**Background**

Builders of construction machines need a hydraulic motor that turns the engine's cooling fan. A pump on the machine feeds it, and fan speed follows the flow. The fan throws dust and grit at the motor, and workshops with hand tools service it.

**Goals**

- Give at least 32 N m at the shaft at 180 bar working pressure.
- At the pump's full 40 l/min, turn the fan at 2,400 to 3,000 rpm, anticlockwise seen from the shaft end. One direction is enough.
- Start the fan from rest within 180 bar.
- If the fan jams at full flow, keep the pressure under 250 bar, the limit of the hoses.
- Let the fan coast down unharmed when the supply stops.
- Last 200,000 full pressure cycles.
- Allow seals and wearing parts to be renewed with hand tools.

**Constraints**

- Bracket: SAE J744 A two-bolt mount, spigot 82.55 x 6.35 mm, M10 bolts 106.4 mm apart.
- Fan hub: 15.875 mm bore, 4 mm key, boss 40 mm across, held by an M6 screw in the shaft's tip. The shaft ends 32 ±1 mm from the mounting face.
- Two hoses only: G1/2 supply and G3/4 return, ISO 1179. Return pressure is 1 to 5 bar, and 10 bar at a cold start.
- The fan loads the shaft with 300 N radially at the middle of the hub and 200 N outward.
- Filtered mineral oil, -20 to +90 °C.
- At most 150 mm long with the shaft, 130 x 145 mm across, and 3 kg.
- 4,000 a year. This is a mid-priced product: cost matters, but not ahead of service life.
- The maker machines hydraulic components. It has no furnace for light alloys, and tooling must pay for itself at this volume.

# The design

**From fan to displacement**

1. **Displacement: 14.7 cm³ a turn.** At 40 l/min, 3,000 rpm sets a minimum of 13.3 cm³. 2,400 rpm sets a maximum of 16.7, or about 15.5 if 7% leaks. For 32 N m at 85% mechanical efficiency I need 32 / 0.85 x 2π / 18 MPa = 13.1 cm³. The chosen size gives 14.7 x 18 / 2π = 42 N m ideal.

2. **Load cases.** These are 180 bar with 42 N m, a jam at 250 bar with 58 N m, and coasting, when the motor pumps. The fan's pull and weight come on top.

**Gears that fit the width**

3. **External gears, not pistons.** A piston motor of this displacement has the same 42 N m ideal torque and wastes less, but needs many more ground parts. The brief asks for only 76% of ideal, so two gears will do.

4. **Ten teeth, module 3, 24 mm wide, 32 mm apart.** Displacement is 2π x 24 x (18.97² - 16² - 8.86²/12) = 14.7 cm³.
   - Module 4 would need only 13.5 mm of width and load the bearings 25% less. With the same walls the port pads would move out to 3.5 mm from the mounting bolts' axes, too close for the heads.
   - Module 2.5 would need 34.6 mm and load the bearings 20% more.
   - Ten teeth need a profile shift of at least 0.415 to avoid undercutting, so I use 0.42.

5. **Case-hardened 16MnCr5 gears in plain bushes.** Pressure pushes each gear sideways with at most 37.94 x 24 x 18 = 16.4 kN. Each bush takes 8.2 kN over 18 x 17.7 mm, or 26 MPa. PTFE-lined bushes fit between shafts 32 mm apart and run in the working oil. The drive gear is one piece with the shaft.

**Tight gear faces without a drain hose**

6. **Floating bearing blocks.** Fixed side plates would leak more as they wear. Two A356 blocks, 20.5 mm thick, float in the pocket with the gears, with 0.2 mm of total end play. Inlet oil behind them presses them onto the gears. An NBR seal shaped like a 3 bounds that pressure, so the pressed back is 5 to 7% larger than the pressed face. Rubber squeeze closes the faces at start, and a glass-filled nylon strip keeps the rubber out of the gap.

7. **Starting.** Curved channels in the blocks' gear-side faces admit inlet oil and offset part of the clamping on a stationary fan.

8. **Leakage goes to the return.** With two hoses there is no case drain. Oil passes the bushes and leaves through wide channels in the blocks' backs. The shaft seal therefore sees return pressure, so I buy a 10 bar type and back it with a circlip.

**A body with one joint**

9. **Extruded 7075-T6 with a blind pocket.** The profile brings the screw lobes and port pads with it. Cast iron would take the motor well over 3 kg. A through-bored body with a rear cover is easier to bore, but adds a sealed, dowelled joint that the valve galleries must cross. The price of the blind pocket is a highly stressed R0.5 floor corner. Beside the galleries, scoops give the wall's foot R2. The corner decides the alloy. At 180 bar it pulses from 0 to an estimated 260 MPa, which in 6061-T6 equals 130 / (1 - 130/310) = 224 MPa fully reversed, and that alloy bears only about 160 for 200,000 cycles. A larger radius would help too, but the block, its seal and its nylon strip would have to be cut back, and the seal's ends could leak more. 7075-T6 costs more and corrodes more readily, so the paint matters.

10. **Four M10 screws.** If full pressure reached the outer edge of the O-ring groove, it would push on 3,563 mm²: 64 kN at 180 bar and 89 kN at 250. At 45 N m the screws clamp with about 104 kN. Tightening scatter of a quarter could leave 78, so the pressed area must be worked out more closely, or the torque raised, before release. The two on the shaft side enter from the front, inside the spigot's circle. On the idler side, heads at the front would lie under the bracket, so those screws enter from the rear.

11. **Cast A356 flange.** It carries the SAE spigot and ears. The port pads lie 9.8 mm from the mounting bolts' axes, which leaves room for socket heads but not for a spanner socket on a hexagon.

**Jammed fan, coasting fan**

12. **Relief poppet on a 5 mm seat.** Opening at 200 bar takes 19.6 mm² x 20 MPa = 393 N. An 8 mm seat would need 1,005 N and a far larger spring. A piston on the poppet's nose guides and damps it. Shims set the pressure, 4 bar for each 0.1 mm.

13. **Check ball from return to inlet.** A coasting fan draws oil that the pump no longer sends. A 14 mm ball lifts 7 mm off an 11 mm seat and lets return oil round. Both valves sit in the body's closed end, behind plugs reached from outside.

**Grit at the shaft**

14. **Two seals and a renewable track.** An outward-facing dust seal guards the pressure seal. It runs on a hardened 420 stainless sleeve, so grit wears the sleeve and not the shaft. The hub clamps the sleeve on a shoulder. Seal life in grit is still to be tested.

**Making 4,000 a year**

- Body: sawn from profile, milled, bored, painted. Gear bores and dowel holes are finished last, in one set-up.
- Flange and blocks: gravity die cast, which asks for draft and machining stock. The foundry does the T6 treatment. The flange is turned; the blocks are milled and lapped.
- Gears: turned, hobbed, shaved, case hardened, ground. Journals lie under the root circle so that the hob runs out.
- Seals compression moulded and strips injection moulded, each with a flat foot at the parting.
- Valve parts and sleeve: turned; the seats, poppet and sleeve are also hardened and ground. Plugs are zinc plated. Springs are coiled.
- Bought: bushes, lip seals, O-rings, circlip, screws, washers, dowels, shim, ball.

**Assembly**

1. Press the check seat into the body, drive in the dowels and screw in the relief seat.
2. Fit poppet, spring, shim and plug from the outlet side; ball, spring and plug from the inlet side.
3. Press the bushes into the blocks; add seals and strips.
4. Slide in the rear block, both gears and the front block. Lay in the O-ring.
5. Fit shaft seal and circlip in the flange, and pass it over a cone that protects the lip from the keyway.
6. Tighten the four screws crosswise.
7. Add sleeve and dust seal, with grease between the seals. Run in and set the relief pressure.

**Check against the brief**

- Torque 32 N m: to be tested; 42 N m ideal, about 36 expected.
- Speed 2,400 to 3,000 rpm: upper limit met, 2,720 without leakage; lower limit to be tested.
- Rotation: met, anticlockwise only.
- Start within 180 bar: to be tested.
- Jam under 250 bar: to be tested. I estimate 207 to 243 bar at 44 l/min, depending on how well the poppet's collar cancels the jet's pull. Return pressure adds to this: at a cold start 243 + 10 = 253 bar, over the limit. A shim thinner than the present 1 mm must lower the setting.
- Coasting: to be tested. The return path loses an estimated 1.2 bar at 3,000 rpm, so 1 bar of return pressure is marginal: it leaves the inlet 0.2 bar below atmospheric pressure, which gear pumps usually bear. If the test shows cavitation, the check valve's passages must be widened, or the buyer asked for more return pressure.
- 200,000 cycles: to be tested. The pocket's floor corner is the weak spot, at an estimated 260 MPa at 180 bar. At 250 bar it sees 361 MPa, under the yield point of about 480. Pulsing from 0 to 260 MPa equals 130 / (1 - 130/540) = 171 MPa fully reversed, and 7075-T6 bears about 250 for that many cycles, or some 210 in hot oil. The stress is only an estimate, so a pulse test must prove the corner before release.
- Hand-tool service: met for seals, gears, sleeve, and blocks complete with bushes. The check seat needs an inside puller.
- Bracket, hub and ports: met, with an 82.55 x 6.35 mm spigot, holes 106.4 mm apart, a 15.875 mm shaft with 4 mm keyway and M6 thread, and G1/2 and G3/4 ports. The shaft ends 31.5 mm from the face (32 ±1 asked). Two screw heads stand 1.15 mm proud of the spigot but clear the 40 mm boss.
- Two hoses: met. Seal life at 10 bar: to be tested.
- Fan load: the radial load puts about 600 N on the front bush, small beside 8.2 kN. The outward pull rests on the front block; wear to be tested.
- Oil -20 to +90 °C: to be tested; the FKM lip is near its cold limit.
- Size: met, 135.5 long (limit 150), 115 x 130 mm across (limit 130 x 145).
- Mass: met, 2.6 kg of 3.
- Cost and tooling payback at 4,000 a year: not costed; the extrusion die, casting dies and moulds must be priced before they are ordered.

design.py (build123d, millimetres) builds the pieces and their assembly, and ends with product, the parts list, where each made piece names the folder of its shop programs. Its other words: bodies: what moves as one, the first standing still; joins: how the copies of a body hold; joints: a tree, each at 0 in the pose drawn; flexible: thin and springy; stops: copies that meet at the end of a range; couples: gears, screws, belts and cables; springs: their two ends; order: each copy with the way it comes from, and how far; show: about six seconds of the product at work; stands: false if it is held, hung or bolted down; mounted: what a wall, door or bench holds; part_of: the larger machine; yearly: how many are made in a year; spec: the ratings, loads, sizes and flows of such a product; tolerances: datums, sizes and fits that matter, by piece.

FILE: design.py
"""Hydraulic fan drive motor: external gears, 14.7 cm3 a turn, 180 bar, with relief and anti-cavitation valves.

The pieces are drawn with Z along the shaft from the joint of body and flange, X toward the idler and Y toward the inlet.
"""
from math import acos, atan, cos, degrees, pi, radians, sin, sqrt, tan

from build123d import *


UP, DOWN = (Align.CENTER, Align.CENTER, Align.MIN), (Align.CENTER, Align.CENTER, Align.MAX)

# Gears
MODULE, TEETH, SHIFT, PRESSURE_ANGLE, THINNING = 3, 10, 0.42, 20, 0.1
ROOT_FILLET, ROOT_LAND = 1.3, 3
CENTRES, GEAR_W, BORE_D = 32, 24, 38
MESH_X = CENTRES / 2
TIP_D = BORE_D - 0.06  # the tips bed into the outlet side of the bores when the motor is run in
AXES = [(0, 0), (CENTRES, 0)]
BUSH_ID, BUSH_OD, BUSH_L, BUSH_SINK = 18, 20, 20, 0.25
JOURNAL_D, JOURNAL_L, JOURNAL_CHAMFER = BUSH_ID - 0.05, 20, 0.8
UNDERCUT_D, UNDERCUT_W, UNDERCUT_R = 17.4, 1.5, 0.75

# Body: an extruded section with round ends, four screw lobes and two port pads
BODY_L, BODY_R, BODY_X = 90, 49.5, 15
SCREW_DX, SCREW_Y, LOBE_R, LOBE_BLEND = 28.5, 30, 10, 20
PAD_Y, PAD_W, PAD_EDGE_R, PAD_FOOT_R = 43.4, 47, 1.5, 2.2
NEAR_SCREWS = [(BODY_X - SCREW_DX, s * SCREW_Y) for s in (1, -1)]
FAR_SCREWS = [(BODY_X + SCREW_DX, s * SCREW_Y) for s in (1, -1)]
POCKET_DEPTH, POCKET_ROOT_R, POCKET_LEAD = 65.2, 0.5, 0.25
SCOOP_D, SCOOP_ROOT_R = 16, 2
SCOOPS = [(12.6, 38), (-11, 12)]  # y and straight length, on the inlet and the outlet side
GEAR_Z = -POCKET_DEPTH / 2
RING_R, RING_CORD, RING_GROOVE_W, RING_GROOVE_DEPTH = 23.5, 2, 3, 1.6
SCREW_D, SCREW_PITCH, SCREW_TAP_DEPTH, SCREW_DRILL_DEPTH = 10, 1.5, 38, 42
SCREW_HOLE, SCREW_FREE = 10.5, 12  # the near threads start this deep, so that their screws have length to stretch
FAR_SINK_D, FAR_SINK = 16.5, 9.5  # the far screws enter from the rear, where their heads have room
DOWELS = [(MESH_X, s * 34) for s in (1, -1)]
DOWEL_D, DOWEL_L, DOWEL_DEPTH = 6, 16, 9
DOWEL_DRILL, DOWEL_POSITION = DOWEL_D - 0.2, 0.02
POINT_ANGLE = 140

# Ports to ISO 1179-1: wide seat, thread, pitch, depth of full thread, tap drill, passage; the tap's lead goes deeper
INLET = dict(seat=34, d=20.955, pitch=1.814, depth=15, drill=19, passage=15)  # G1/2
OUTLET = dict(seat=42, d=26.441, pitch=1.814, depth=16.5, drill=24.5, passage=20)  # G3/4
PORT_SEAT_DEPTH, PORT_TAP_LEAD, PORT_RUN_OUT, PORT_DEPTH = 0.5, 2.8, 2.8, 34

# Galleries and valves in the body's closed end. Each valve bore cuts into both galleries and has its seat between them.
GALLERY_D, GALLERY_Y, GALLERY_DEPTH = 13, 14, 81
VALVE_Z, VALVE_DX, CHAMBER_D = -76.5, 9, 14.5
RELIEF_X, CHECK_X = MESH_X + VALVE_DX, MESH_X - VALVE_DX
PLUG_D, PLUG_PITCH, PLUG_L, PLUG_HEAD_D, PLUG_HEAD_H = 16, 1.5, 11, 21, 3.5
PLUG_NECK_D, PLUG_NECK_L, PLUG_PIN_D, PLUG_PIN_L = 13.8, 2.8, 6.8, 4
PLUG_SOCKET, PLUG_SOCKET_DEPTH, PLUG_PILOT_DEPTH = 8, 5, 6.5
PLUG_SINK_D, PLUG_SINK, PLUG_RING_D, PLUG_TAP_DEPTH = 22, 4, 17.4, 14
PLUG_RING_ID, PLUG_CORD = 13.3, 2.2
LEAD, LEAD_ANGLE = 0.5, 30  # lead-in of the bores that seals enter
LEAD_L = LEAD / tan(radians(LEAD_ANGLE))
PLUG_Y = PAD_Y - PLUG_SINK
SPRING_FOOT_Y = PLUG_Y - PLUG_L
STOP_Y = SPRING_FOOT_Y - PLUG_PIN_L

SEAT_Y, SEAT_D, SEAT_PITCH, SEAT_L, SEAT_TAP_DEPTH, SEAT_DRILL_DEPTH = 4.5, 10, 1, 27, 29, 31
SEAT_NECK_D, SEAT_NECK_L, SEAT_COLLAR_D, SEAT_COLLAR_H, SEAT_HEX, SEAT_HEAD_H = 8.7, 15, 13.5, 2, 9, 5.5
SEAT_BORE, SEAT_HOLE_D, SEAT_HOLE_Z, SEAT_ROOT_R, RELIEF_FEED_D = 5, 4.5, -4, 0.5, 11
SHIM_ID, SHIM_OD, SHIM_T = 7, 13, 1  # chosen on test from 0.3 to 1.7; each 0.1 sets 4 bar
POPPET_D, POPPET_COLLAR_T, POPPET_STEM_D, POPPET_NECK_D, POPPET_ROOT_R = 12.5, 1.5, 6.8, 2.8, 0.3
PISTON_D, PISTON_Z, PISTON_L, PISTON_RAMP, PISTON_FLAT = SEAT_BORE - 0.03, -12.5, 10, 1.1, 0.2
CONE_ANGLE, CONE_FOOT, RELIEF_LIFT = 60, 1.5, 0.8
CONE_TIP = (SEAT_BORE - POPPET_NECK_D) / 2 / tan(radians(CONE_ANGLE))
POPPET_Y = SEAT_Y - SEAT_HEAD_H
POPPET_L = POPPET_Y + STOP_Y - RELIEF_LIFT
RELIEF_SPRING = dict(wire=2.5, outer=POPPET_D, active_coils=5, free_length=28.3,
                     fitted_length=SPRING_FOOT_Y - SHIM_T + POPPET_Y - CONE_FOOT - POPPET_COLLAR_T)

# Anti-cavitation valve: it opens at 0.1 bar
BALL_D, BALL_SEAT_D, BALL_SEAT_Y = 14, 11, 6
CHECK_SEAT_D, CHECK_SEAT_L, CHECK_SEAT_TIGHT, CHECK_SEAT_CHAMFER = 14, 9, 0.04, 0.25
CHECK_FEED_D, CHECK_FEED_END = 12, GALLERY_Y + 6
BALL_Y = BALL_SEAT_Y + sqrt(BALL_D**2 - BALL_SEAT_D**2) / 2
CHECK_LIFT = STOP_Y - BALL_Y - BALL_D / 2
CHECK_WIRE, CHECK_OUTER = 0.5, 8.5
CHECK_SPRING = dict(wire=CHECK_WIRE, outer=CHECK_OUTER, active_coils=4.5, free_length=15.5,
                    fitted_length=SPRING_FOOT_Y - BALL_Y - sqrt(BALL_D**2 - (CHECK_OUTER - 2 * CHECK_WIRE) ** 2) / 2)

# Bearing blocks and their seals
BLOCK_D, BLOCK_T, WAIST_R, WAIST_Y, SIDE_PLAY = BORE_D - 0.06, 20.5, 6, 15.5, 0.03
BLOCK_CHAMFER, BUSH_LEAD = POCKET_ROOT_R + 0.1, 0.3
TRAP_W, TRAP_Y, TRAP_R, TRAP_DEPTH = 9, 3.9, 2.2, 1.5
CHANNEL_R, CHANNEL_W, CHANNEL_DEPTH, CHANNEL_FROM, CHANNEL_TO = 13.5, 1, 1, 22, 230
GROOVE_R, GROOVE_W, GROOVE_DEPTH, GROOVE_END, GROOVE_BEND = 13.1, 3.6, 2.4, 255, 2.3
DRAIN_L, DRAIN_W, DRAIN_DEPTH, DRAIN_ANGLE = 21, 13, 1.5, 55
SEAL_W, SEAL_H, SEAL_STEP_H, SEAL_END, BACK_UP_H, BACK_UP_PLAY = 1.2, 3.2, 1.6, 0.2, 1.2, 0.05
PIP_R, PIP_SQUEEZE, PIP_ANGLES = 0.8, 0.1, (45, 135, 225)
BACK_GAP = (POCKET_DEPTH - GEAR_W) / 2 - SIDE_PLAY - BLOCK_T

# Flange: SAE J744 A, two bolts
SPIGOT_D, SPIGOT_H, SPIGOT_CHAMFER = 82.55, 6.35, 0.8
MOUNT_PITCH, MOUNT_HOLE, MOUNT_SEAT_D, MOUNT_SEAT_DEPTH = 106.4, 11.1, 21.5, 1  # for M10 socket screws on washers
MOUNTS = [(0, s * MOUNT_PITCH / 2) for s in (1, -1)]
NECK_L, FACE_Z, NECK_FILLET, EDGE_R = 3.8, 14, 1.6, 1
DRAFT = 1.5  # on the plate's rim and the neck
NOSE_Z = FACE_Z + SPIGOT_H
PLATE_R, SPAN, EAR_R, FLANK_ANGLE = 47.5, 130, 12, 32
FAR_MARGIN = 3  # the plate's rim round the idler side
NOTCH_R, NOTCH_Y, NOTCH_DEPTH = 7.7, 31.2, 3.3
RECESS_R, RECESS_W, RECESS_DEPTH, RECESS_DRAFT = 29, 12, 4.5, 15
NEAR_SINK_D, HEAD_D, HEAD_H, WASHER_T = 22, 16, 6, 1.5
NEAR_SCREW_L, FAR_SCREW_L = 50, 95
DUST_ID, DUST_D, DUST_W, DUST_PROUD = 24, 35, 7, 0.6
DUST_Z = NOSE_Z + DUST_PROUD - DUST_W
SHAFT_HOLE, LIP_D, LIP_W, LIP_Z = 19.5, 30, 6, 4.2
CLIP_GROOVE_D, CLIP_GROOVE_W, CLIP_T = 31.4, 1.3, 1.2  # DIN 472
CLIP_Z = LIP_Z + LIP_W + 0.3

# Shaft end: SAE J744 16-1, straight keyed; the key comes with the fan's hub
SHAFT_D, TIP_Z, TIP_CHAMFER = 15.875, FACE_Z + 31.5, 1.2
KEY_W, KEY_DEPTH, KEY_L, KEY_ROOT_R = 4, 2.25, 22.3, 0.1
SLEEVE_ID, SLEEVE_Z, SLEEVE_L, SLEEVE_CHAMFER = 16.5, 13, 8.8, 0.5
SLEEVE_SEAT_D = SLEEVE_ID - 0.03
SLEEVE_RING_ID, SLEEVE_CORD, SLEEVE_GROOVE_D, SLEEVE_GROOVE_W = 16, 1.5, 18.9, 2
TIP_THREAD_D, TIP_PITCH, TIP_TAP_DEPTH, TIP_DRILL_DEPTH, TIP_CENTRE_D = 6, 1, 18, 21, 9.6  # DIN 332-D M6, for the screw that holds the hub
CENTRE_HOLE_D = 3.5
CENTRE_HOLE_L = CENTRE_HOLE_D / 2 / tan(radians(30))


def polar(r, angle, x=0, y=0):
    return (x + r * cos(radians(angle)), y + r * sin(radians(angle)))


def point_length(d, angle=POINT_ANGLE):
    return d / 2 / tan(radians(angle / 2))


def turned(outline):
    """A solid of revolution about Z from (diameter, z) corners."""
    with BuildPart() as part:
        with BuildSketch(Plane.XZ):
            Polygon(*[(d / 2, z) for d, z in outline], align=None)
        revolve(axis=Axis.Z)
    return part.part


def drilling(*steps, point=POINT_ANGLE):
    """A stepped hole down from z = 0, as (diameter, depth) steps; the last ends in a drill's point."""
    outline, top = [(0, 0)], 0
    for d, depth in steps:
        outline += [(d, -top), (d, -depth)]
        top = depth
    return turned(outline + [(0, -top - point_length(d, point))])


def lead_in(d, lead=LEAD):
    depth = lead / tan(radians(LEAD_ANGLE))
    return turned([(0, 0), (d + 2 * lead, 0), (d, -depth), (0, -depth)])


def on_pad(side, x, z, y=PAD_Y):
    """A place with its Z out of the inlet pad (side 1) or the outlet pad (side -1)."""
    return Location(Plane((x, side * y, z), x_dir=(1, 0, 0), z_dir=(0, side, 0)))


def body_section():
    """Each quarter runs from the round end through a blend and a screw lobe up to the pad."""
    reach, a, b = sqrt(SCREW_DX**2 + SCREW_Y**2), BODY_R + LOBE_BLEND, LOBE_R + LOBE_BLEND
    turn = degrees(acos(SCREW_DX / reach) - acos((a**2 + reach**2 - b**2) / (2 * a * reach)))
    lobe, blend = Vector(FAR_SCREWS[0]), Vector(polar(a, turn, BODY_X))
    rise, radii = PAD_Y - SCREW_Y - LOBE_R, PAD_FOOT_R + PAD_EDGE_R
    top = Vector(BODY_X + PAD_W / 2 - PAD_EDGE_R, PAD_Y)
    foot = top + Vector(sqrt(radii**2 - (radii - rise) ** 2), -rise)
    with BuildSketch() as section:
        with BuildLine():
            end = CenterArc((BODY_X, 0), BODY_R, 0, turn)
            hollow = RadiusArc(end @ 1, lobe + (blend - lobe) * (LOBE_R / b), LOBE_BLEND)
            corner = RadiusArc(hollow @ 1, lobe + Vector(0, LOBE_R), -LOBE_R)
            Line(corner @ 1, foot)
            step = RadiusArc(foot, foot + (top - foot) * (PAD_FOOT_R / radii), PAD_FOOT_R)
            RadiusArc(step @ 1, top, -PAD_EDGE_R)
            Line(top, (BODY_X, PAD_Y))
            mirror(about=Plane.XZ)
            mirror(about=Plane.YZ.offset(BODY_X))
        make_face()
    return section.sketch


def port(seat, d, depth, drill, passage, **_):
    floor = PORT_SEAT_DEPTH + depth + PORT_TAP_LEAD
    return drilling((seat, PORT_SEAT_DEPTH), (d, floor), (drill, floor + PORT_RUN_OUT)) + drilling((passage, PORT_DEPTH))


PLUG_BORE = [(PLUG_SINK_D, PLUG_SINK), (PLUG_RING_D, PLUG_SINK + PLUG_NECK_L), (PLUG_D, PLUG_SINK + PLUG_TAP_DEPTH)]


def gear_bore():
    with BuildPart() as bore:
        Cylinder(BORE_D / 2, POCKET_DEPTH, align=DOWN)
        fillet(bore.edges().sort_by(Axis.Z)[0], POCKET_ROOT_R)
        add(lead_in(BORE_D, POCKET_LEAD))
    return bore.part


def scoop(y, length):
    """It cuts back the ridges between the gear bores and a gallery, and rounds the foot of the wall where the pressure bends it most."""
    with BuildPart() as part:
        with BuildSketch():
            with Locations((MESH_X, y)):
                SlotCenterToCenter(length, SCOOP_D)
        extrude(amount=-POCKET_DEPTH)
        fillet(part.edges().group_by(Axis.Z)[0], SCOOP_ROOT_R)
    return part.part


def make_body():
    with BuildPart() as body:
        extrude(body_section(), -BODY_L, dir=(0, 0, 1))
        # gear pocket, with a gallery along each side of the mesh
        with Locations(*AXES):
            add(gear_bore(), mode=Mode.SUBTRACT)
        with Locations((MESH_X, GALLERY_Y), (MESH_X, -GALLERY_Y)):
            add(drilling((GALLERY_D, GALLERY_DEPTH)), mode=Mode.SUBTRACT)
        add([scoop(*size) for size in SCOOPS], mode=Mode.SUBTRACT)
        # joint face: O-ring groove, screws, dowels
        with BuildSketch():
            with Locations((MESH_X, 0)):
                SlotCenterToCenter(CENTRES, 2 * RING_R + RING_GROOVE_W)
                SlotCenterToCenter(CENTRES, 2 * RING_R - RING_GROOVE_W, mode=Mode.SUBTRACT)
        extrude(amount=-RING_GROOVE_DEPTH, mode=Mode.SUBTRACT)
        with Locations(*NEAR_SCREWS):
            add(drilling((SCREW_HOLE, SCREW_FREE), (SCREW_D, SCREW_TAP_DEPTH), (SCREW_D - SCREW_PITCH, SCREW_DRILL_DEPTH)), mode=Mode.SUBTRACT)
        with Locations(*[Location((x, y, -BODY_L), (180, 0, 0)) for x, y in FAR_SCREWS]):
            CounterBoreHole(SCREW_HOLE / 2, FAR_SINK_D / 2, FAR_SINK)
        with Locations(*DOWELS):
            add(drilling((DOWEL_D, DOWEL_DEPTH), (DOWEL_DRILL, DOWEL_DEPTH + 1)), mode=Mode.SUBTRACT)
        # ports
        add(on_pad(1, MESH_X, GEAR_Z) * port(**INLET), mode=Mode.SUBTRACT)
        add(on_pad(-1, MESH_X, GEAR_Z) * port(**OUTLET), mode=Mode.SUBTRACT)
        # relief valve from the outlet pad, check valve from the inlet pad
        floor, edge = PAD_Y + SEAT_Y, PAD_Y - BALL_SEAT_Y
        with Locations(on_pad(-1, RELIEF_X, VALVE_Z)):
            add(drilling(*PLUG_BORE, (CHAMBER_D, floor), (RELIEF_FEED_D, floor + SEAT_NECK_L), (SEAT_D, floor + SEAT_TAP_DEPTH),
                         (SEAT_D - SEAT_PITCH, floor + SEAT_DRILL_DEPTH)), mode=Mode.SUBTRACT)
        with Locations(on_pad(1, CHECK_X, VALVE_Z)):
            add(drilling(*PLUG_BORE, (CHAMBER_D, edge), (CHECK_SEAT_D, edge + CHECK_SEAT_L), (CHECK_FEED_D, PAD_Y + CHECK_FEED_END)), mode=Mode.SUBTRACT)
        with Locations(on_pad(-1, RELIEF_X, VALVE_Z, PLUG_Y), on_pad(1, CHECK_X, VALVE_Z, PLUG_Y)):
            add(lead_in(PLUG_RING_D), mode=Mode.SUBTRACT)
    return body.part


def plate_outline():
    """Round at the shaft end, with straight flanks to the two ears, and following the body round the idler."""
    ear_y = SPAN / 2 - EAR_R
    ear_x = (PLATE_R - EAR_R - ear_y * sin(radians(FLANK_ANGLE))) / cos(radians(FLANK_ANGLE))
    circles = [(Vector(0, 0), PLATE_R), (Vector(-ear_x, ear_y), EAR_R), (Vector(ear_x, ear_y), EAR_R),
               (Vector(FAR_SCREWS[0]), LOBE_R + FAR_MARGIN), (Vector(BODY_X, 0), BODY_R + FAR_MARGIN)]
    with BuildSketch() as plate:
        with BuildLine():
            at = Vector(-PLATE_R, 0)
            for (c1, r1), (c2, r2) in zip(circles, circles[1:]):
                way = c2 - c1
                out = way.normalized().rotate(Axis.Z, degrees(acos((r1 - r2) / way.length)))
                RadiusArc(at, c1 + out * r1, r1)
                at = Line(c1 + out * r1, c2 + out * r2) @ 1
            RadiusArc(at, c2 + Vector(r2, 0), r2)
            mirror(about=Plane.XZ)
        make_face()
    return plate.sketch


def flange_casting(stock=0):
    """The flange as it leaves the die, with stock on the joint face, the mounting face and the spigot."""
    notch_x = (NOTCH_Y * sin(radians(FLANK_ANGLE)) - PLATE_R) / cos(radians(FLANK_ANGLE))
    with BuildPart() as flange:
        plate = Plane.XY.offset(FACE_Z + stock) * plate_outline()
        extrude(plate, FACE_Z + stock - NECK_L, dir=(0, 0, -1), taper=DRAFT)
        rim = flange.edges().group_by(Axis.Z)[0]
        fillet(rim, EDGE_R)
        neck = Plane.XY.offset(NECK_L) * body_section()
        extrude(neck, NECK_L + stock, dir=(0, 0, -1), taper=DRAFT)
        foot = flange.faces().filter_by(Plane.XY).sort_by(Axis.Z)[1].inner_wires()[0]
        fillet(foot.edges(), NECK_FILLET)
        with Locations((notch_x, NOTCH_Y, NECK_L + NOTCH_DEPTH), (notch_x, -NOTCH_Y, NECK_L + NOTCH_DEPTH)):
            Cone(NOTCH_R + 0.3, NOTCH_R, NECK_L + NOTCH_DEPTH, align=DOWN, mode=Mode.SUBTRACT)
        spigot = SPIGOT_D + 2 * stock
        add(turned([(0, FACE_Z), (spigot + stock, FACE_Z), (spigot, NOSE_Z + stock), (0, NOSE_Z + stock)]))
        with BuildSketch(Plane.XZ) as recess:
            with Locations((RECESS_R, NOSE_Z - RECESS_DEPTH)):
                Trapezoid(RECESS_W + 2 * tan(radians(RECESS_DRAFT)) * 2, RECESS_DEPTH + 2, 90 - RECESS_DRAFT, rotation=180, align=(Align.CENTER, Align.MAX))
            fillet(recess.vertices().group_by(Axis.Y)[0], 2)
        revolve(axis=Axis.Z, mode=Mode.SUBTRACT)
    return flange.part


def make_flange():
    with BuildPart() as flange:
        add(flange_casting())
        chamfer(flange.edges().group_by(Axis.Z)[-1].sort_by(SortBy.RADIUS)[-1], SPIGOT_CHAMFER)
        # seats of the dust seal, the circlip and the shaft seal
        with Locations((0, 0, NOSE_Z)):
            add(drilling((DUST_D, NOSE_Z - DUST_Z), (LIP_D, NOSE_Z - LIP_Z), (SHAFT_HOLE, NOSE_Z + 1)), mode=Mode.SUBTRACT)
        add([Pos(Z=NOSE_Z) * lead_in(DUST_D), Pos(Z=DUST_Z) * lead_in(LIP_D)], mode=Mode.SUBTRACT)
        with Locations((0, 0, CLIP_Z)):
            Cylinder(CLIP_GROOVE_D / 2, CLIP_GROOVE_W, align=UP, mode=Mode.SUBTRACT)
        # the near screws' seats break through the spigot; the far screws' threads go right through
        with Locations(*[(x, y, NOSE_Z) for x, y in NEAR_SCREWS]):
            CounterBoreHole(SCREW_HOLE / 2, NEAR_SINK_D / 2, SPIGOT_H)
        with Locations(*FAR_SCREWS):
            Hole(SCREW_D / 2)
        # mounting holes, spot-faced behind the ears
        with Locations(*MOUNTS):
            Cylinder(MOUNT_SEAT_D / 2, NECK_L + MOUNT_SEAT_DEPTH, align=UP, mode=Mode.SUBTRACT)
            Hole(MOUNT_HOLE / 2)
        with Locations(*[Location((x, y, 0), (180, 0, 0)) for x, y in DOWELS]):
            add(drilling((DOWEL_D, DOWEL_DEPTH - 1), (DOWEL_DRILL, DOWEL_DEPTH)), mode=Mode.SUBTRACT)
    return flange.part


def gear_section():
    """Involute teeth, the first pointing along X."""
    alpha, pitch_r = radians(PRESSURE_ANGLE), MODULE * TEETH / 2
    base_r, root_r = pitch_r * cos(alpha), pitch_r - (1.25 - SHIFT) * MODULE
    half = (MODULE * (pi / 2 + 2 * SHIFT * tan(alpha)) - THINNING) / (2 * pitch_r) + tan(alpha) - alpha
    first, last = tan(alpha) - (1 - SHIFT) * MODULE / sin(alpha) / base_r, tan(acos(2 * base_r / TIP_D))
    rolls = [first + (last - first) * k / 5 for k in range(6)]
    flank = [(base_r * sqrt(1 + t**2), degrees(half - t + atan(t))) for t in rolls]
    step = 360 / TEETH
    with BuildSketch() as section:
        with BuildLine():
            for at in [k * step for k in range(TEETH)]:
                rising = Spline(*[polar(r, at - a) for r, a in flank])
                falling = Spline(*[polar(r, at + a) for r, a in flank])
                RadiusArc(rising @ 1, falling @ 1, -TIP_D / 2)
                root = CenterArc((0, 0), root_r, at + (step - ROOT_LAND) / 2, ROOT_LAND)
                RadiusArc(falling @ 0, root @ 0, ROOT_FILLET)
                RadiusArc(root @ 1, polar(flank[0][0], at + step - flank[0][1]), ROOT_FILLET)
        make_face()
    return section.sketch


def journal(face, way):
    """A journal's outline from the gear face outward: grinding undercut, bearing length, chamfer, centre hole."""
    outline = [(UNDERCUT_D, 0), (UNDERCUT_D, UNDERCUT_R + 0.2), (JOURNAL_D, UNDERCUT_W), (JOURNAL_D, JOURNAL_L - JOURNAL_CHAMFER),
               (JOURNAL_D - 2 * JOURNAL_CHAMFER, JOURNAL_L), (CENTRE_HOLE_D, JOURNAL_L), (0, JOURNAL_L - CENTRE_HOLE_L)]
    return [(d, face + way * z) for d, z in outline]


def journal_roots(gear, middle):
    return [e for e in gear.edges().filter_by(GeomType.CIRCLE) if abs(e.radius - UNDERCUT_D / 2) < 0.01 and abs(e.center().Z - middle) < GEAR_W / 2 + 0.01]


def shaft_end():
    """The outline from the seal's lead-in to the tip, and on into the tapped centre hole. The hub clamps the sleeve on its shoulder."""
    top, core = SLEEVE_Z + SLEEVE_L - 0.5, TIP_THREAD_D - TIP_PITCH
    hole = [(TIP_CENTRE_D, 0), (TIP_THREAD_D, point_length(TIP_CENTRE_D - TIP_THREAD_D, 60)), (TIP_THREAD_D, TIP_TAP_DEPTH), (core, TIP_TAP_DEPTH),
            (core, TIP_DRILL_DEPTH), (0, TIP_DRILL_DEPTH + point_length(core))]
    return [(JOURNAL_D, SLEEVE_Z - 0.8), (JOURNAL_D - 0.5, SLEEVE_Z), (SLEEVE_SEAT_D, SLEEVE_Z), (SLEEVE_SEAT_D, top - 0.8), (SHAFT_D, top),
            (SHAFT_D, TIP_Z - TIP_CHAMFER), (SHAFT_D - 2 * TIP_CHAMFER, TIP_Z), *[(d, TIP_Z - depth) for d, depth in hole]]


def make_drive_gear():
    with BuildPart() as gear:
        with BuildSketch(Plane.XY.offset(GEAR_Z)):
            add(gear_section())
        extrude(amount=GEAR_W / 2, both=True)
        add(turned(journal(GEAR_Z - GEAR_W / 2, -1)[::-1] + journal(GEAR_Z + GEAR_W / 2, 1)[:3] + shaft_end()))
        fillet(journal_roots(gear, GEAR_Z), UNDERCUT_R)
        with BuildPart(mode=Mode.SUBTRACT) as keyway:
            with BuildSketch(Plane.YZ.offset(KEY_DEPTH - SHAFT_D / 2)):
                with Locations((0, TIP_Z)):
                    SlotOverall(2 * KEY_L, KEY_W, rotation=90)
            extrude(amount=-KEY_DEPTH)
            fillet(keyway.edges().group_by(Axis.X)[-1], KEY_ROOT_R)
    return gear.part


def make_idler_gear():
    with BuildPart() as gear:
        extrude(gear_section(), GEAR_W / 2, both=True)
        add(turned(journal(-GEAR_W / 2, -1)[::-1] + journal(GEAR_W / 2, 1)))
        fillet(journal_roots(gear, 0), UNDERCUT_R)
    return gear.part


def block_section(stock=0):
    """A figure of eight, its waist cut back to leave the galleries open."""
    with BuildSketch() as section:
        with Locations(*AXES):
            Circle(BLOCK_D / 2 + stock)
        with Locations((MESH_X, WAIST_Y), (MESH_X, -WAIST_Y)):
            Circle(WAIST_R - stock, mode=Mode.SUBTRACT)
    return section.sketch


def drained_zone():
    """What the compensating seal, a 3, shuts off from the inlet.

    The rest of a block's back is 5 to 7% more than the pressed part of its face, and has nearly the same centre.
    """
    with BuildLine() as line:
        Line(polar(BLOCK_D / 2 + GROOVE_W, GROOVE_END), polar(GROOVE_R, GROOVE_END))
        CenterArc((0, 0), GROOVE_R, 0, GROOVE_END)
        mirror(about=Plane.YZ.offset(MESH_X))
        CenterArc((MESH_X, 0), MESH_X - GROOVE_R, 180, 180)
    with BuildSketch() as zone:
        make_face([*line.edges(), Edge.make_line(*line.vertices().group_by(Axis.Y)[0])])
        fillet(zone.vertices().group_by(Axis.Y)[1], GROOVE_BEND)
    return zone.sketch


def seal_band(width):
    with BuildSketch() as band:
        make_face(Wire(drained_zone().edges().sort_by(Axis.Y)[1:]).offset_2d(width / 2).edges())
    return band.sketch


def make_bearing_block():
    """The gear face lies at z = 0."""
    with BuildPart() as block:
        extrude(block_section(), BLOCK_T)
        chamfer(block.edges().group_by(Axis.Z)[-1], BLOCK_CHAMFER)
        with Locations(*[(x, y, BLOCK_T) for x, y in AXES]):
            Hole(BUSH_OD / 2)
            add(lead_in(BUSH_OD, BUSH_LEAD), mode=Mode.SUBTRACT)
        # gear face: pockets for trapped oil, and starting channels from the inlet side
        with BuildSketch():
            with Locations((MESH_X, TRAP_Y + BLOCK_D / 4), (MESH_X, -TRAP_Y - BLOCK_D / 4)):
                RectangleRounded(TRAP_W, BLOCK_D / 2, TRAP_R)
        extrude(amount=TRAP_DEPTH, mode=Mode.SUBTRACT)
        with BuildSketch():
            SlotArc(Edge.make_circle(CHANNEL_R, start_angle=CHANNEL_FROM, end_angle=CHANNEL_TO), CHANNEL_W)
            mirror(about=Plane.YZ.offset(MESH_X))
        extrude(amount=CHANNEL_DEPTH, mode=Mode.SUBTRACT)
        # back: the seal's groove, and drains to the outlet side, wide because the oil must pass over the bushes' ends
        with BuildSketch(Plane.XY.offset(BLOCK_T)):
            add(seal_band(GROOVE_W))
        extrude(amount=-GROOVE_DEPTH, mode=Mode.SUBTRACT)
        with BuildSketch(Plane.XY.offset(BLOCK_T)):
            Rectangle(DRAIN_L, DRAIN_W, rotation=-DRAIN_ANGLE, align=(Align.MIN, Align.CENTER))
            mirror(about=Plane.YZ.offset(MESH_X))
        extrude(amount=-DRAIN_DEPTH, mode=Mode.SUBTRACT)
    return block.part


def back_up_section(stock=0):
    """The drained side of the seal's groove."""
    with BuildSketch() as section:
        add(seal_band(GROOVE_W - 2 * BACK_UP_PLAY))
        add(drained_zone(), mode=Mode.INTERSECT)
        add(seal_band(SEAL_W), mode=Mode.SUBTRACT)
        add(block_section(stock), mode=Mode.INTERSECT)
    return section.sketch


def make_compensating_seal():
    """A sealing rib, and beside it a step that presses the back-up strip against the cover. Six pips hold it in its groove."""
    with BuildPart() as seal:
        with BuildSketch():
            add(seal_band(SEAL_W))
            add(block_section(SEAL_END), mode=Mode.INTERSECT)
        extrude(amount=SEAL_H)
        chamfer(seal.edges().group_by(Axis.Z)[-1].sort_by(Axis.Y)[:2], BLOCK_CHAMFER)  # leads its ends into the pocket
        extrude(back_up_section(SEAL_END), SEAL_STEP_H, dir=(0, 0, 1))
        with BuildSketch():
            with Locations(*[polar(GROOVE_R + GROOVE_W / 2 + PIP_SQUEEZE - PIP_R, angle) for angle in PIP_ANGLES]):
                Circle(PIP_R)
            mirror(about=Plane.YZ.offset(MESH_X))
        extrude(amount=SEAL_STEP_H)
    return seal.part


def make_back_up_strip():
    """It closes the gap behind the block, into which the rubber would be squeezed. Its ends follow the pocket's corner."""
    with BuildPart() as strip:
        extrude(back_up_section(), BACK_UP_H, dir=(0, 0, 1))
        fillet(strip.edges().group_by(Axis.Z)[-1].sort_by(Axis.Y)[:2], POCKET_ROOT_R)
    return strip.part


def tube(inner, outer, length):
    with BuildPart() as part:
        Cylinder(outer / 2, length, align=UP)
        Hole(inner / 2)
    return part.part


def make_wear_sleeve():
    """It slides onto the shaft and is gripped by its O-ring, so it comes off with the flange."""
    with BuildPart() as sleeve:
        add(tube(SLEEVE_ID, DUST_ID, SLEEVE_L))
        chamfer(sleeve.faces().sort_by(Axis.Z)[-1].outer_wire().edges(), SLEEVE_CHAMFER)
        with Locations((0, 0, SLEEVE_L / 2)):
            Cylinder(SLEEVE_GROOVE_D / 2, SLEEVE_GROOVE_W, mode=Mode.SUBTRACT)
    return sleeve.part


def make_relief_seat():
    """M10 x 1, set with thread locker. The collar seals on the chamber's floor, and oil enters by the cross hole.

    The bore's edge in the hexagon is the seat; its other end is the poppet's dashpot.
    """
    with BuildPart() as seat:
        add(turned([(0, SEAT_COLLAR_H), (SEAT_COLLAR_D, SEAT_COLLAR_H), (SEAT_COLLAR_D, 0), (SEAT_NECK_D, 0), (SEAT_NECK_D, -SEAT_NECK_L),
                    (SEAT_D, -SEAT_NECK_L), (SEAT_D, 0.7 - SEAT_L), (SEAT_D - 1.4, -SEAT_L), (0, -SEAT_L)]))
        with BuildSketch(Plane.XY.offset(SEAT_COLLAR_H)):
            RegularPolygon(SEAT_HEX / 2, 6, major_radius=False)
        extrude(amount=SEAT_HEAD_H - SEAT_COLLAR_H)
        fillet([e for face in seat.faces().filter_by(Plane.XY).sort_by(Axis.Z)[-3:-1] for e in face.inner_wires()[0].edges()], SEAT_ROOT_R)
        Hole(SEAT_BORE / 2)
        with Locations(Pos(Z=SEAT_HOLE_Z) * Rot(Y=90)):
            Hole(SEAT_HOLE_D / 2)
    return seat.part


def cone_d(z):
    return SEAT_BORE + 2 * z * tan(radians(CONE_ANGLE))


def make_relief_poppet():
    """The cone seats at z = 0, and the collar behind it turns the jet aside, which offsets the flow's pull.

    The piston guides it in the seat's bore, and damps it by the oil that must pass its flat.
    """
    back, end = CONE_FOOT + POPPET_COLLAR_T, PISTON_Z - PISTON_L
    with BuildPart() as poppet:
        add(turned([(0, end), (PISTON_D - 1, end), (PISTON_D, end + 0.5), (PISTON_D, PISTON_Z), (POPPET_NECK_D, PISTON_Z + PISTON_RAMP),
                    (POPPET_NECK_D, -CONE_TIP), (cone_d(CONE_FOOT), CONE_FOOT), (POPPET_D, CONE_FOOT), (POPPET_D, back),
                    (POPPET_STEM_D, back), (POPPET_STEM_D, POPPET_L - 0.5), (POPPET_STEM_D - 1, POPPET_L), (0, POPPET_L)]))
        fillet(poppet.faces().filter_by(Plane.XY).sort_by(Axis.Z)[-2].inner_wires()[0].edges(), POPPET_ROOT_R)
        fillet(poppet.edges().filter_by(GeomType.CIRCLE).filter_by(lambda e: abs(e.radius - POPPET_NECK_D / 2) < 0.01), 2 * POPPET_ROOT_R)
        with Locations((PISTON_D - PISTON_FLAT, 0, end)):
            Box(PISTON_D, PISTON_D, PISTON_L + PISTON_RAMP, align=UP, mode=Mode.SUBTRACT)
    return poppet.part


def make_check_seat():
    """Pressed against a shoulder, on which the inlet's pressure holds it. The ball shuts on the bore's edge."""
    with BuildPart() as seat:
        add(tube(BALL_SEAT_D, CHECK_SEAT_D + CHECK_SEAT_TIGHT, CHECK_SEAT_L))
        chamfer(seat.faces().sort_by(Axis.Z)[0].outer_wire().edges(), CHECK_SEAT_CHAMFER)
    return seat.part


def make_valve_plug():
    """M16 x 1.5 with an O-ring neck as in ISO 6149; its pin stops the valve."""
    end = -PLUG_L - PLUG_PIN_L
    with BuildPart() as plug:
        add(turned([(0, PLUG_HEAD_H), (PLUG_HEAD_D - 1, PLUG_HEAD_H), (PLUG_HEAD_D, PLUG_HEAD_H - 0.5), (PLUG_HEAD_D, 0), (PLUG_NECK_D, 0),
                    (PLUG_NECK_D, -PLUG_NECK_L), (PLUG_D, -PLUG_NECK_L), (PLUG_D, 1 - PLUG_L), (PLUG_D - 2, -PLUG_L), (PLUG_PIN_D, -PLUG_L),
                    (PLUG_PIN_D, end + 0.5), (PLUG_PIN_D - 1, end), (0, end)]))
        with Locations((0, 0, PLUG_HEAD_H)):
            add(drilling((PLUG_SOCKET, PLUG_PILOT_DEPTH)), mode=Mode.SUBTRACT)
        with BuildSketch(Plane.XY.offset(PLUG_HEAD_H)):
            RegularPolygon(PLUG_SOCKET / 2, 6, major_radius=False)
        extrude(amount=-PLUG_SOCKET_DEPTH, mode=Mode.SUBTRACT)
    return plug.part


def coil(wire, outer, fitted_length, **_):
    return tube(outer - 2 * wire, outer, fitted_length)


def make_relief_spring():
    return coil(**RELIEF_SPRING)


def make_shim():
    return tube(SHIM_ID, SHIM_OD, SHIM_T)


def make_check_spring():
    return coil(**CHECK_SPRING)


def make_bush():
    return tube(BUSH_ID, BUSH_OD, BUSH_L)


def lip_seal(shaft, outer, width):
    """DIN 3760; the lip and the open side face -Z."""
    lip = shaft - 0.3
    return turned([(outer - 0.8, 0), (outer, 0.4), (outer, width - 0.4), (outer - 0.8, width), (shaft + 0.6, width), (shaft + 0.6, width - 2), (lip, 1.6), (lip, 1.2),
                   (shaft + 1.5, 0.4), (shaft + 4, 0.4), (shaft + 4, width - 2), (outer - 3, width - 2), (outer - 3, 0)])


def make_shaft_seal():
    return lip_seal(BUSH_ID, LIP_D, LIP_W)


def make_dust_seal():
    """Its lip faces the fan: it keeps dirt out, and lets oil that has passed the shaft seal escape."""
    return Pos(Z=DUST_W) * Rot(X=180) * lip_seal(DUST_ID, DUST_D, DUST_W)


def make_circlip():
    with BuildPart() as clip:
        with BuildSketch():
            Circle(CLIP_GROOVE_D / 2)
            with Locations((0.5, 0)):
                Circle(CLIP_GROOVE_D / 2 - 2.5, mode=Mode.SUBTRACT)
            with Locations(polar(12.9, 20), polar(12.9, -20)):
                Circle(2.2)
                Circle(1, mode=Mode.SUBTRACT)
            Rectangle(LIP_D, 5, align=(Align.MIN, Align.CENTER), mode=Mode.SUBTRACT)
        extrude(amount=CLIP_T)
    return clip.part


def make_body_ring():
    with BuildPart() as ring:
        with BuildSketch(mode=Mode.PRIVATE) as path:
            SlotCenterToCenter(CENTRES, 2 * RING_R)
        with BuildSketch(Plane(path.wire() @ 0, z_dir=path.wire() % 0)):
            Circle(RING_CORD / 2)
        sweep(path=path.wire())
    return ring.part


def make_plug_ring():
    return Torus((PLUG_RING_ID + PLUG_CORD) / 2, PLUG_CORD / 2)


def make_sleeve_ring():
    return Torus((SLEEVE_RING_ID + SLEEVE_CORD) / 2, SLEEVE_CORD / 2)


def low_head_screw(length):
    """DIN 7984."""
    with BuildPart() as screw:
        add(turned([(0, HEAD_H), (HEAD_D, HEAD_H), (HEAD_D, 0), (SCREW_D, 0), (SCREW_D, 0.8 - length), (SCREW_D - 1.6, -length), (0, -length)]))
        fillet([e for e in screw.edges().filter_by(GeomType.CIRCLE) if e.radius > SCREW_D / 2 + 1], 0.4)
        with BuildSketch(Plane.XY.offset(HEAD_H)):
            RegularPolygon(7 / 2, 6, major_radius=False)
        extrude(amount=-4.5, mode=Mode.SUBTRACT)
    return screw.part


def make_long_screw():
    return low_head_screw(FAR_SCREW_L)


def make_short_screw():
    return low_head_screw(NEAR_SCREW_L)


def make_washer():
    with BuildPart() as washer:
        Cylinder(HEAD_D / 2, WASHER_T, align=UP)
        fillet(washer.edges().filter_by(GeomType.CIRCLE), 0.2)
        Hole(SCREW_HOLE / 2)
    return washer.part


def make_dowel():
    with BuildPart() as dowel:
        Cylinder(DOWEL_D / 2, DOWEL_L, align=UP)
        chamfer(dowel.edges().filter_by(GeomType.CIRCLE), 0.6)
    return dowel.part


def make_check_ball():
    return Sphere(BALL_D / 2)


MOTOR = Location(Plane((0, 0, SPAN / 2), x_dir=(0, 1, 0), z_dir=(1, 0, 0)))  # the shaft points along +x


def world(x, y, z):
    return list((MOTOR * Pos(x, y, z)).position)

if __name__ == "__main__":
    blocks = [MOTOR * Pos(CENTRES, 0, GEAR_Z - GEAR_W / 2 - SIDE_PLAY) * Rot(0, 180, 0), MOTOR * Pos(0, 0, GEAR_Z + GEAR_W / 2 + SIDE_PLAY)]
    plugs = [MOTOR * on_pad(-1, RELIEF_X, VALVE_Z, PLUG_Y), MOTOR * on_pad(1, CHECK_X, VALVE_Z, PLUG_Y)]
    seats = [MOTOR * Pos(x, y, FACE_Z) for x, y in NEAR_SCREWS] + [MOTOR * Pos(x, y, FAR_SINK - BODY_L) * Rot(X=180) for x, y in FAR_SCREWS]
    block, seal, bush, plug, plug_ring = make_bearing_block(), make_compensating_seal(), make_bush(), make_valve_plug(), make_plug_ring()
    back_up = make_back_up_strip()
    washer, long_screw, short_screw, dowel = make_washer(), make_long_screw(), make_short_screw(), make_dowel()
    assembly = Compound(children=[
        MOTOR * make_body(),  # Body-1
        MOTOR * make_flange(),  # Flange-1
        MOTOR * make_drive_gear(),  # Drive gear-1
        MOTOR * Pos(CENTRES, 0, GEAR_Z) * Rot(Z=180 / TEETH) * make_idler_gear(),  # Idler gear-1
        *[place * block for place in blocks],  # Bearing block
        *[place * Pos(x, y, BUSH_SINK) * bush for place in blocks for x, y in AXES],  # Bush
        *[place * Pos(Z=BLOCK_T - GROOVE_DEPTH) * seal for place in blocks],  # Compensating seal
        *[place * Pos(Z=BLOCK_T + BACK_GAP - BACK_UP_H) * back_up for place in blocks],  # Back-up strip
        MOTOR * Pos(MESH_X, 0, -RING_GROOVE_DEPTH / 2) * make_body_ring(),  # Body O-ring-1
        *[MOTOR * Pos(x, y, -DOWEL_DEPTH) * dowel for x, y in DOWELS],  # Dowel
        *[place * washer for place in seats],  # Washer
        *[place * Pos(Z=WASHER_T) * short_screw for place in seats[:2]],  # Short screw
        *[place * Pos(Z=WASHER_T) * long_screw for place in seats[2:]],  # Long screw
        MOTOR * Pos(Z=LIP_Z) * make_shaft_seal(),  # Shaft seal-1
        MOTOR * Pos(Z=CLIP_Z + CLIP_GROOVE_W - CLIP_T) * make_circlip(),  # Circlip-1
        MOTOR * Pos(Z=SLEEVE_Z) * make_wear_sleeve(),  # Wear sleeve-1
        MOTOR * Pos(Z=SLEEVE_Z + SLEEVE_L / 2) * make_sleeve_ring(),  # Sleeve O-ring-1
        MOTOR * Pos(Z=DUST_Z) * make_dust_seal(),  # Dust seal-1
        MOTOR * on_pad(-1, RELIEF_X, VALVE_Z, -SEAT_Y) * make_relief_seat(),  # Relief seat-1
        MOTOR * on_pad(-1, RELIEF_X, VALVE_Z, -POPPET_Y) * make_relief_poppet(),  # Relief poppet-1
        plugs[0] * Pos(Z=-PLUG_L - SHIM_T - RELIEF_SPRING["fitted_length"]) * make_relief_spring(),  # Relief spring-1
        plugs[0] * Pos(Z=-PLUG_L - SHIM_T) * make_shim(),  # Shim-1
        MOTOR * on_pad(1, CHECK_X, VALVE_Z, BALL_SEAT_Y - CHECK_SEAT_L) * make_check_seat(),  # Check seat-1
        MOTOR * Pos(CHECK_X, BALL_Y, VALVE_Z) * make_check_ball(),  # Check ball-1
        plugs[1] * Pos(Z=-PLUG_L - CHECK_SPRING["fitted_length"]) * make_check_spring(),  # Check spring-1
        *[place * plug for place in plugs],  # Valve plug
        *[place * Pos(Z=-PLUG_NECK_L / 2) * plug_ring for place in plugs],  # Plug O-ring
    ])


def screw_thread(length):
    return [{"male": True, "d": SCREW_D, "pitch": SCREW_PITCH, "from": [0, 0, -length], "to": [0, 0, 26 - length]}]


def pad_thread(side, x, z, y, d, pitch, depth):
    return {"male": False, "d": d, "pitch": pitch, "from": [x, side * y, z], "to": [x, side * (y - depth), z]}


def put(copies, way, travel):
    return {"put": copies, "from": way, "travel": travel}


FRONT, REAR, TOP, BOTTOM = [1, 0, 0], [-1, 0, 0], [0, 0, 1], [0, 0, -1]
INLET_AT, OUTLET_AT = world(MESH_X, PAD_Y - 5, GEAR_Z), world(MESH_X, 5 - PAD_Y, GEAR_Z)

product = {
    "name": "Hydraulic fan drive motor",
    "yearly": 4000,
    "part_of": "cooling fan drive of a construction machine",
    "stands": False,
    "mounted": ["Flange-1"],
    "pieces": {
        "Body": {"folder": "body", "material": "aluminium 7075-T6", "finish": "black paint",
                 "threads": [*[pad_thread(side, MESH_X, GEAR_Z, PAD_Y - PORT_SEAT_DEPTH, size["d"], size["pitch"], size["depth"] + PORT_TAP_LEAD)
                               for side, size in ((1, INLET), (-1, OUTLET))],
                             *[pad_thread(side, x, VALVE_Z, PLUG_Y - PLUG_NECK_L, PLUG_D, PLUG_PITCH, PLUG_TAP_DEPTH - PLUG_NECK_L)
                               for side, x in ((-1, RELIEF_X), (1, CHECK_X))],
                             pad_thread(-1, RELIEF_X, VALVE_Z, -SEAT_Y - SEAT_NECK_L, SEAT_D, SEAT_PITCH, SEAT_TAP_DEPTH - SEAT_NECK_L)]},
        "Flange": {"folder": "flange", "material": "aluminium A356", "finish": "aluminium",  # A356-T6
                   "threads": [{"male": False, "d": SCREW_D, "pitch": SCREW_PITCH, "from": [x, y, 0], "to": [x, y, FACE_Z]} for x, y in FAR_SCREWS]},
        "Drive gear": {"folder": "drive_gear", "material": "case-hardening steel 16MnCr5", "finish": "steel",
                       "threads": [{"male": False, "d": TIP_THREAD_D, "pitch": TIP_PITCH, "from": [0, 0, TIP_Z], "to": [0, 0, TIP_Z - TIP_TAP_DEPTH]}]},
        "Idler gear": {"folder": "idler_gear", "material": "case-hardening steel 16MnCr5", "finish": "steel"},
        "Bearing block": {"folder": "bearing_block", "material": "aluminium A356", "finish": "aluminium"},  # A356-T6
        "Compensating seal": {"folder": "compensating_seal", "material": "rubber NBR", "finish": "black rubber"},
        "Back-up strip": {"folder": "back_up_strip", "material": "PA6-GF30", "finish": "white plastic"},
        "Wear sleeve": {"folder": "wear_sleeve", "material": "stainless steel 420", "finish": "stainless steel"},
        "Relief seat": {"folder": "relief_seat", "material": "alloy steel 42CrMo4", "finish": "steel",
                        "threads": [{"male": True, "d": SEAT_D, "pitch": SEAT_PITCH, "from": [0, 0, -SEAT_NECK_L], "to": [0, 0, -SEAT_L]}]},
        "Relief poppet": {"folder": "relief_poppet", "material": "bearing steel 100Cr6", "finish": "steel"},
        "Relief spring": {"folder": "relief_spring", "material": "spring steel", "finish": "steel"},
        "Check seat": {"folder": "check_seat", "material": "alloy steel 42CrMo4", "finish": "steel"},
        "Check spring": {"folder": "check_spring", "material": "spring steel", "finish": "steel"},
        "Valve plug": {"folder": "valve_plug", "material": "free-cutting steel 11SMnPb30", "finish": "zinc steel",
                       "threads": [{"male": True, "d": PLUG_D, "pitch": PLUG_PITCH, "from": [0, 0, -PLUG_NECK_L], "to": [0, 0, -PLUG_L]}]},
        # a steel back, lined with sintered bronze and PTFE
        "Bush": {"bought": "wrapped PTFE-lined plain bush ISO 3547 18x20x20", "material": "bronze", "finish": "steel", "grams": 9},
        # each lip seal has a steel case in its rubber, and a garter spring
        "Shaft seal": {"bought": "rotary shaft seal 18x30x6 FKM, 10 bar", "material": "rubber FKM", "finish": "brown rubber", "grams": 5},
        "Dust seal": {"bought": "rotary shaft seal 24x35x7 NBR", "material": "rubber NBR", "finish": "black rubber", "grams": 7},
        "Circlip": {"bought": "internal circlip DIN 472 30x1.2", "material": "spring steel", "finish": "blackened steel", "grams": 2, "flexible": True},
        "Body O-ring": {"bought": "O-ring 65x2 NBR 90", "material": "rubber NBR", "finish": "black rubber", "grams": 1},
        "Plug O-ring": {"bought": "ORING 13.3x2.2", "material": "rubber NBR"},
        "Sleeve O-ring": {"bought": "ORING 16x1.5", "material": "rubber NBR"},
        "Long screw": {"bought": "low-head socket screw DIN 7984 M10x95 10.9", "material": "steel", "finish": "zinc steel", "grams": 63,
                       "threads": screw_thread(FAR_SCREW_L)},
        "Short screw": {"bought": "low-head socket screw DIN 7984 M10x50 10.9", "material": "steel", "finish": "zinc steel", "grams": 36,
                        "threads": screw_thread(NEAR_SCREW_L)},
        "Washer": {"bought": "serrated safety washer M10 10.5x16x1.5", "material": "spring steel", "finish": "zinc steel", "grams": 1},
        "Shim": {"bought": "shim ring DIN 988 7x13x1", "material": "steel", "finish": "steel", "grams": 0.7},
        "Dowel": {"bought": "ISO2338 6x16"},
        "Check ball": {"bought": "BALL 14"},
    },
    # the two blocks count as housing, though they have 0.2 of end float, which the oil takes up
    "bodies": {"housing": ["Body-1"], "shaft": ["Drive gear-1", "Wear sleeve-1", "Sleeve O-ring-1"], "idler": ["Idler gear-1"],
               "poppet": ["Relief poppet-1"], "ball": ["Check ball-1"]},
    "joins": [["Check seat-1", "Body-1", "press"],
              ["Sleeve O-ring-1", "Drive gear-1", "press"], ["Sleeve O-ring-1", "Wear sleeve-1", "press"],  # squeezed 19% between the two
              # bushes and lip seals are sold oversize, and drawn at the size of their seats
              *[[f"Bush-{k + 1}", f"Bearing block-{k // 2 + 1}", "press"] for k in range(4)],
              ["Shaft seal-1", "Flange-1", "press"], ["Dust seal-1", "Flange-1", "press"],
              *[[f"Dowel-{k}", "Body-1", "press"] for k in (1, 2)],  # m6 in H7, lightly driven and captive between two blind holes
              ["Circlip-1", "Flange-1", "snap"]],  # closed with pliers and let out into its groove
    "joints": [
        {"name": "shaft", "type": "hinge", "on": "housing", "moves": "shaft", "at": world(0, 0, GEAR_Z), "axis": FRONT},
        {"name": "idler", "type": "hinge", "on": "housing", "moves": "idler", "at": world(CENTRES, 0, GEAR_Z), "axis": FRONT},
        # poppet and ball are also free to turn
        {"name": "relief", "type": "slide", "on": "housing", "moves": "poppet", "at": world(RELIEF_X, 0, VALVE_Z), "axis": BOTTOM,
         "range": [0, RELIEF_LIFT]},
        {"name": "check", "type": "slide", "on": "housing", "moves": "ball", "at": world(CHECK_X, BALL_Y, VALVE_Z), "axis": TOP,
         "range": [0, CHECK_LIFT]},
    ],
    "stops": [{"joint": "relief", "at": 0, "between": ["Relief poppet-1", "Relief seat-1"]},
              {"joint": "relief", "at": RELIEF_LIFT, "between": ["Relief poppet-1", "Valve plug-1"]},
              {"joint": "check", "at": 0, "between": ["Check ball-1", "Check seat-1"]},
              {"joint": "check", "at": CHECK_LIFT, "between": ["Check ball-1", "Valve plug-2"]}],
    "couples": [{"follows": "idler", "drive": "shaft", "ratio": -1, "between": ["Idler gear-1", "Drive gear-1"]}],
    "springs": [{"copy": "Relief spring-1", "from": ["housing", world(RELIEF_X, SHIM_T - SPRING_FOOT_Y, VALVE_Z)],
                 "to": ["poppet", world(RELIEF_X, RELIEF_SPRING["fitted_length"] + SHIM_T - SPRING_FOOT_Y, VALVE_Z)]},
                {"copy": "Check spring-1", "from": ["housing", world(CHECK_X, SPRING_FOOT_Y, VALVE_Z)],
                 "to": ["ball", world(CHECK_X, SPRING_FOOT_Y - CHECK_SPRING["fitted_length"], VALVE_Z)]}],
    "order": [
        {"put": ["Body-1"]},
        put(["Check seat-1"], TOP, 50),
        put(["Dowel-1", "Dowel-2"], FRONT, 20),
        put(["Relief seat-1"], BOTTOM, 80),  # screwed in, like the valve plugs and the four screws
        put(["Relief poppet-1"], BOTTOM, 70),
        put(["Relief spring-1"], BOTTOM, 50),
        {"group": "relief plug", "steps": [{"put": ["Valve plug-1"]}, put(["Plug O-ring-1"], TOP, 20), put(["Shim-1"], TOP, 10)]},
        put(["@relief plug"], BOTTOM, 25),
        put(["Check ball-1"], TOP, 45),
        put(["Check spring-1"], TOP, 30),
        {"group": "check plug", "steps": [{"put": ["Valve plug-2"]}, put(["Plug O-ring-2"], BOTTOM, 20)]},
        put(["@check plug"], TOP, 25),
        {"group": "rear block", "steps": [{"put": ["Bearing block-1"]}, put(["Bush-1", "Bush-2"], REAR, 25), put(["Compensating seal-1"], REAR, 10),
                                          put(["Back-up strip-1"], REAR, 10)]},
        put(["@rear block"], FRONT, 80),
        put(["Drive gear-1"], FRONT, 80),
        put(["Idler gear-1"], FRONT, 120),
        {"group": "front block", "steps": [{"put": ["Bearing block-2"]}, put(["Bush-3", "Bush-4"], FRONT, 25), put(["Compensating seal-2"], FRONT, 10),
                                           put(["Back-up strip-2"], FRONT, 10)]},
        put(["@front block"], FRONT, 75),
        put(["Body O-ring-1"], FRONT, 55),
        {"group": "flange", "steps": [{"put": ["Flange-1"]}, put(["Shaft seal-1"], FRONT, 25), put(["Circlip-1"], FRONT, 20)]},
        put(["@flange"], FRONT, 55),  # over a fitting cone that keeps the lip off the keyway
        put(["Washer-1", "Washer-2"], FRONT, 45),
        put(["Short screw-1", "Short screw-2"], FRONT, 85),
        put(["Washer-3", "Washer-4"], REAR, 20),
        put(["Long screw-1", "Long screw-2"], REAR, 110),
        {"group": "sleeve", "steps": [{"put": ["Wear sleeve-1"]}, put(["Sleeve O-ring-1"], FRONT, 10)]},
        put(["@sleeve"], FRONT, 40),
        put(["Dust seal-1"], FRONT, 40),  # heel first, with grease in the room between the two seals
    ],
    "show": [{"move": {"relief": RELIEF_LIFT, "shaft": 90}, "seconds": 0.8},
             {"move": {"relief": 0, "shaft": 360}, "seconds": 0.8},
             {"move": {"shaft": 1440}, "seconds": 3, "steady": True},
             {"move": {"check": CHECK_LIFT, "shaft": 1710}, "seconds": 0.9},
             {"move": {"check": 0, "shaft": 1800}, "seconds": 0.7}],
    "tolerances": {piece: {"features": [{"at": [x, y, way * DOWEL_DEPTH / 2], "d": DOWEL_D, "size": "H7", "position": DOWEL_POSITION} for x, y in DOWELS]}
                   for piece, way in (("Body", -1), ("Flange", 1))},
    "spec": {
        "size": [135.5, 115, 130],
        "grams": 2600,
        "mates": [["Flange-1", "SAE A pump"], ["Body-1", "G1/2 port"], ["Body-1", "G3/4 port"], ["Drive gear-1", "M6"]],
        # it works at 180 bar and 42 N m; these are the peaks with the whole flow over the relief valve, and the fan's pull and weight
        "loads": [{"in": "Body-1", "bar": 250}, {"joint": "shaft", "newton_metres": 58},
                  {"on": "Drive gear-1", "newtons": 200, "way": FRONT, "at": world(0, 0, TIP_Z)},
                  {"on": "Drive gear-1", "newtons": 300, "way": BOTTOM, "at": world(0, 0, TIP_Z - KEY_L / 2)}],
        # the ways through the two valves at full lift; the driving oil goes round shut in the tooth spaces and is not listed
        "flows": [{"of": "mineral oil", "bar": 250, "in": INLET_AT, "out": OUTLET_AT, "open": {"relief": RELIEF_LIFT}, "shut": {"relief": 0}},
                  {"of": "mineral oil", "bar": 5, "in": OUTLET_AT, "out": INLET_AT, "open": {"check": CHECK_LIFT}, "shut": {"check": 0}, "bore": 10}],
    },
}
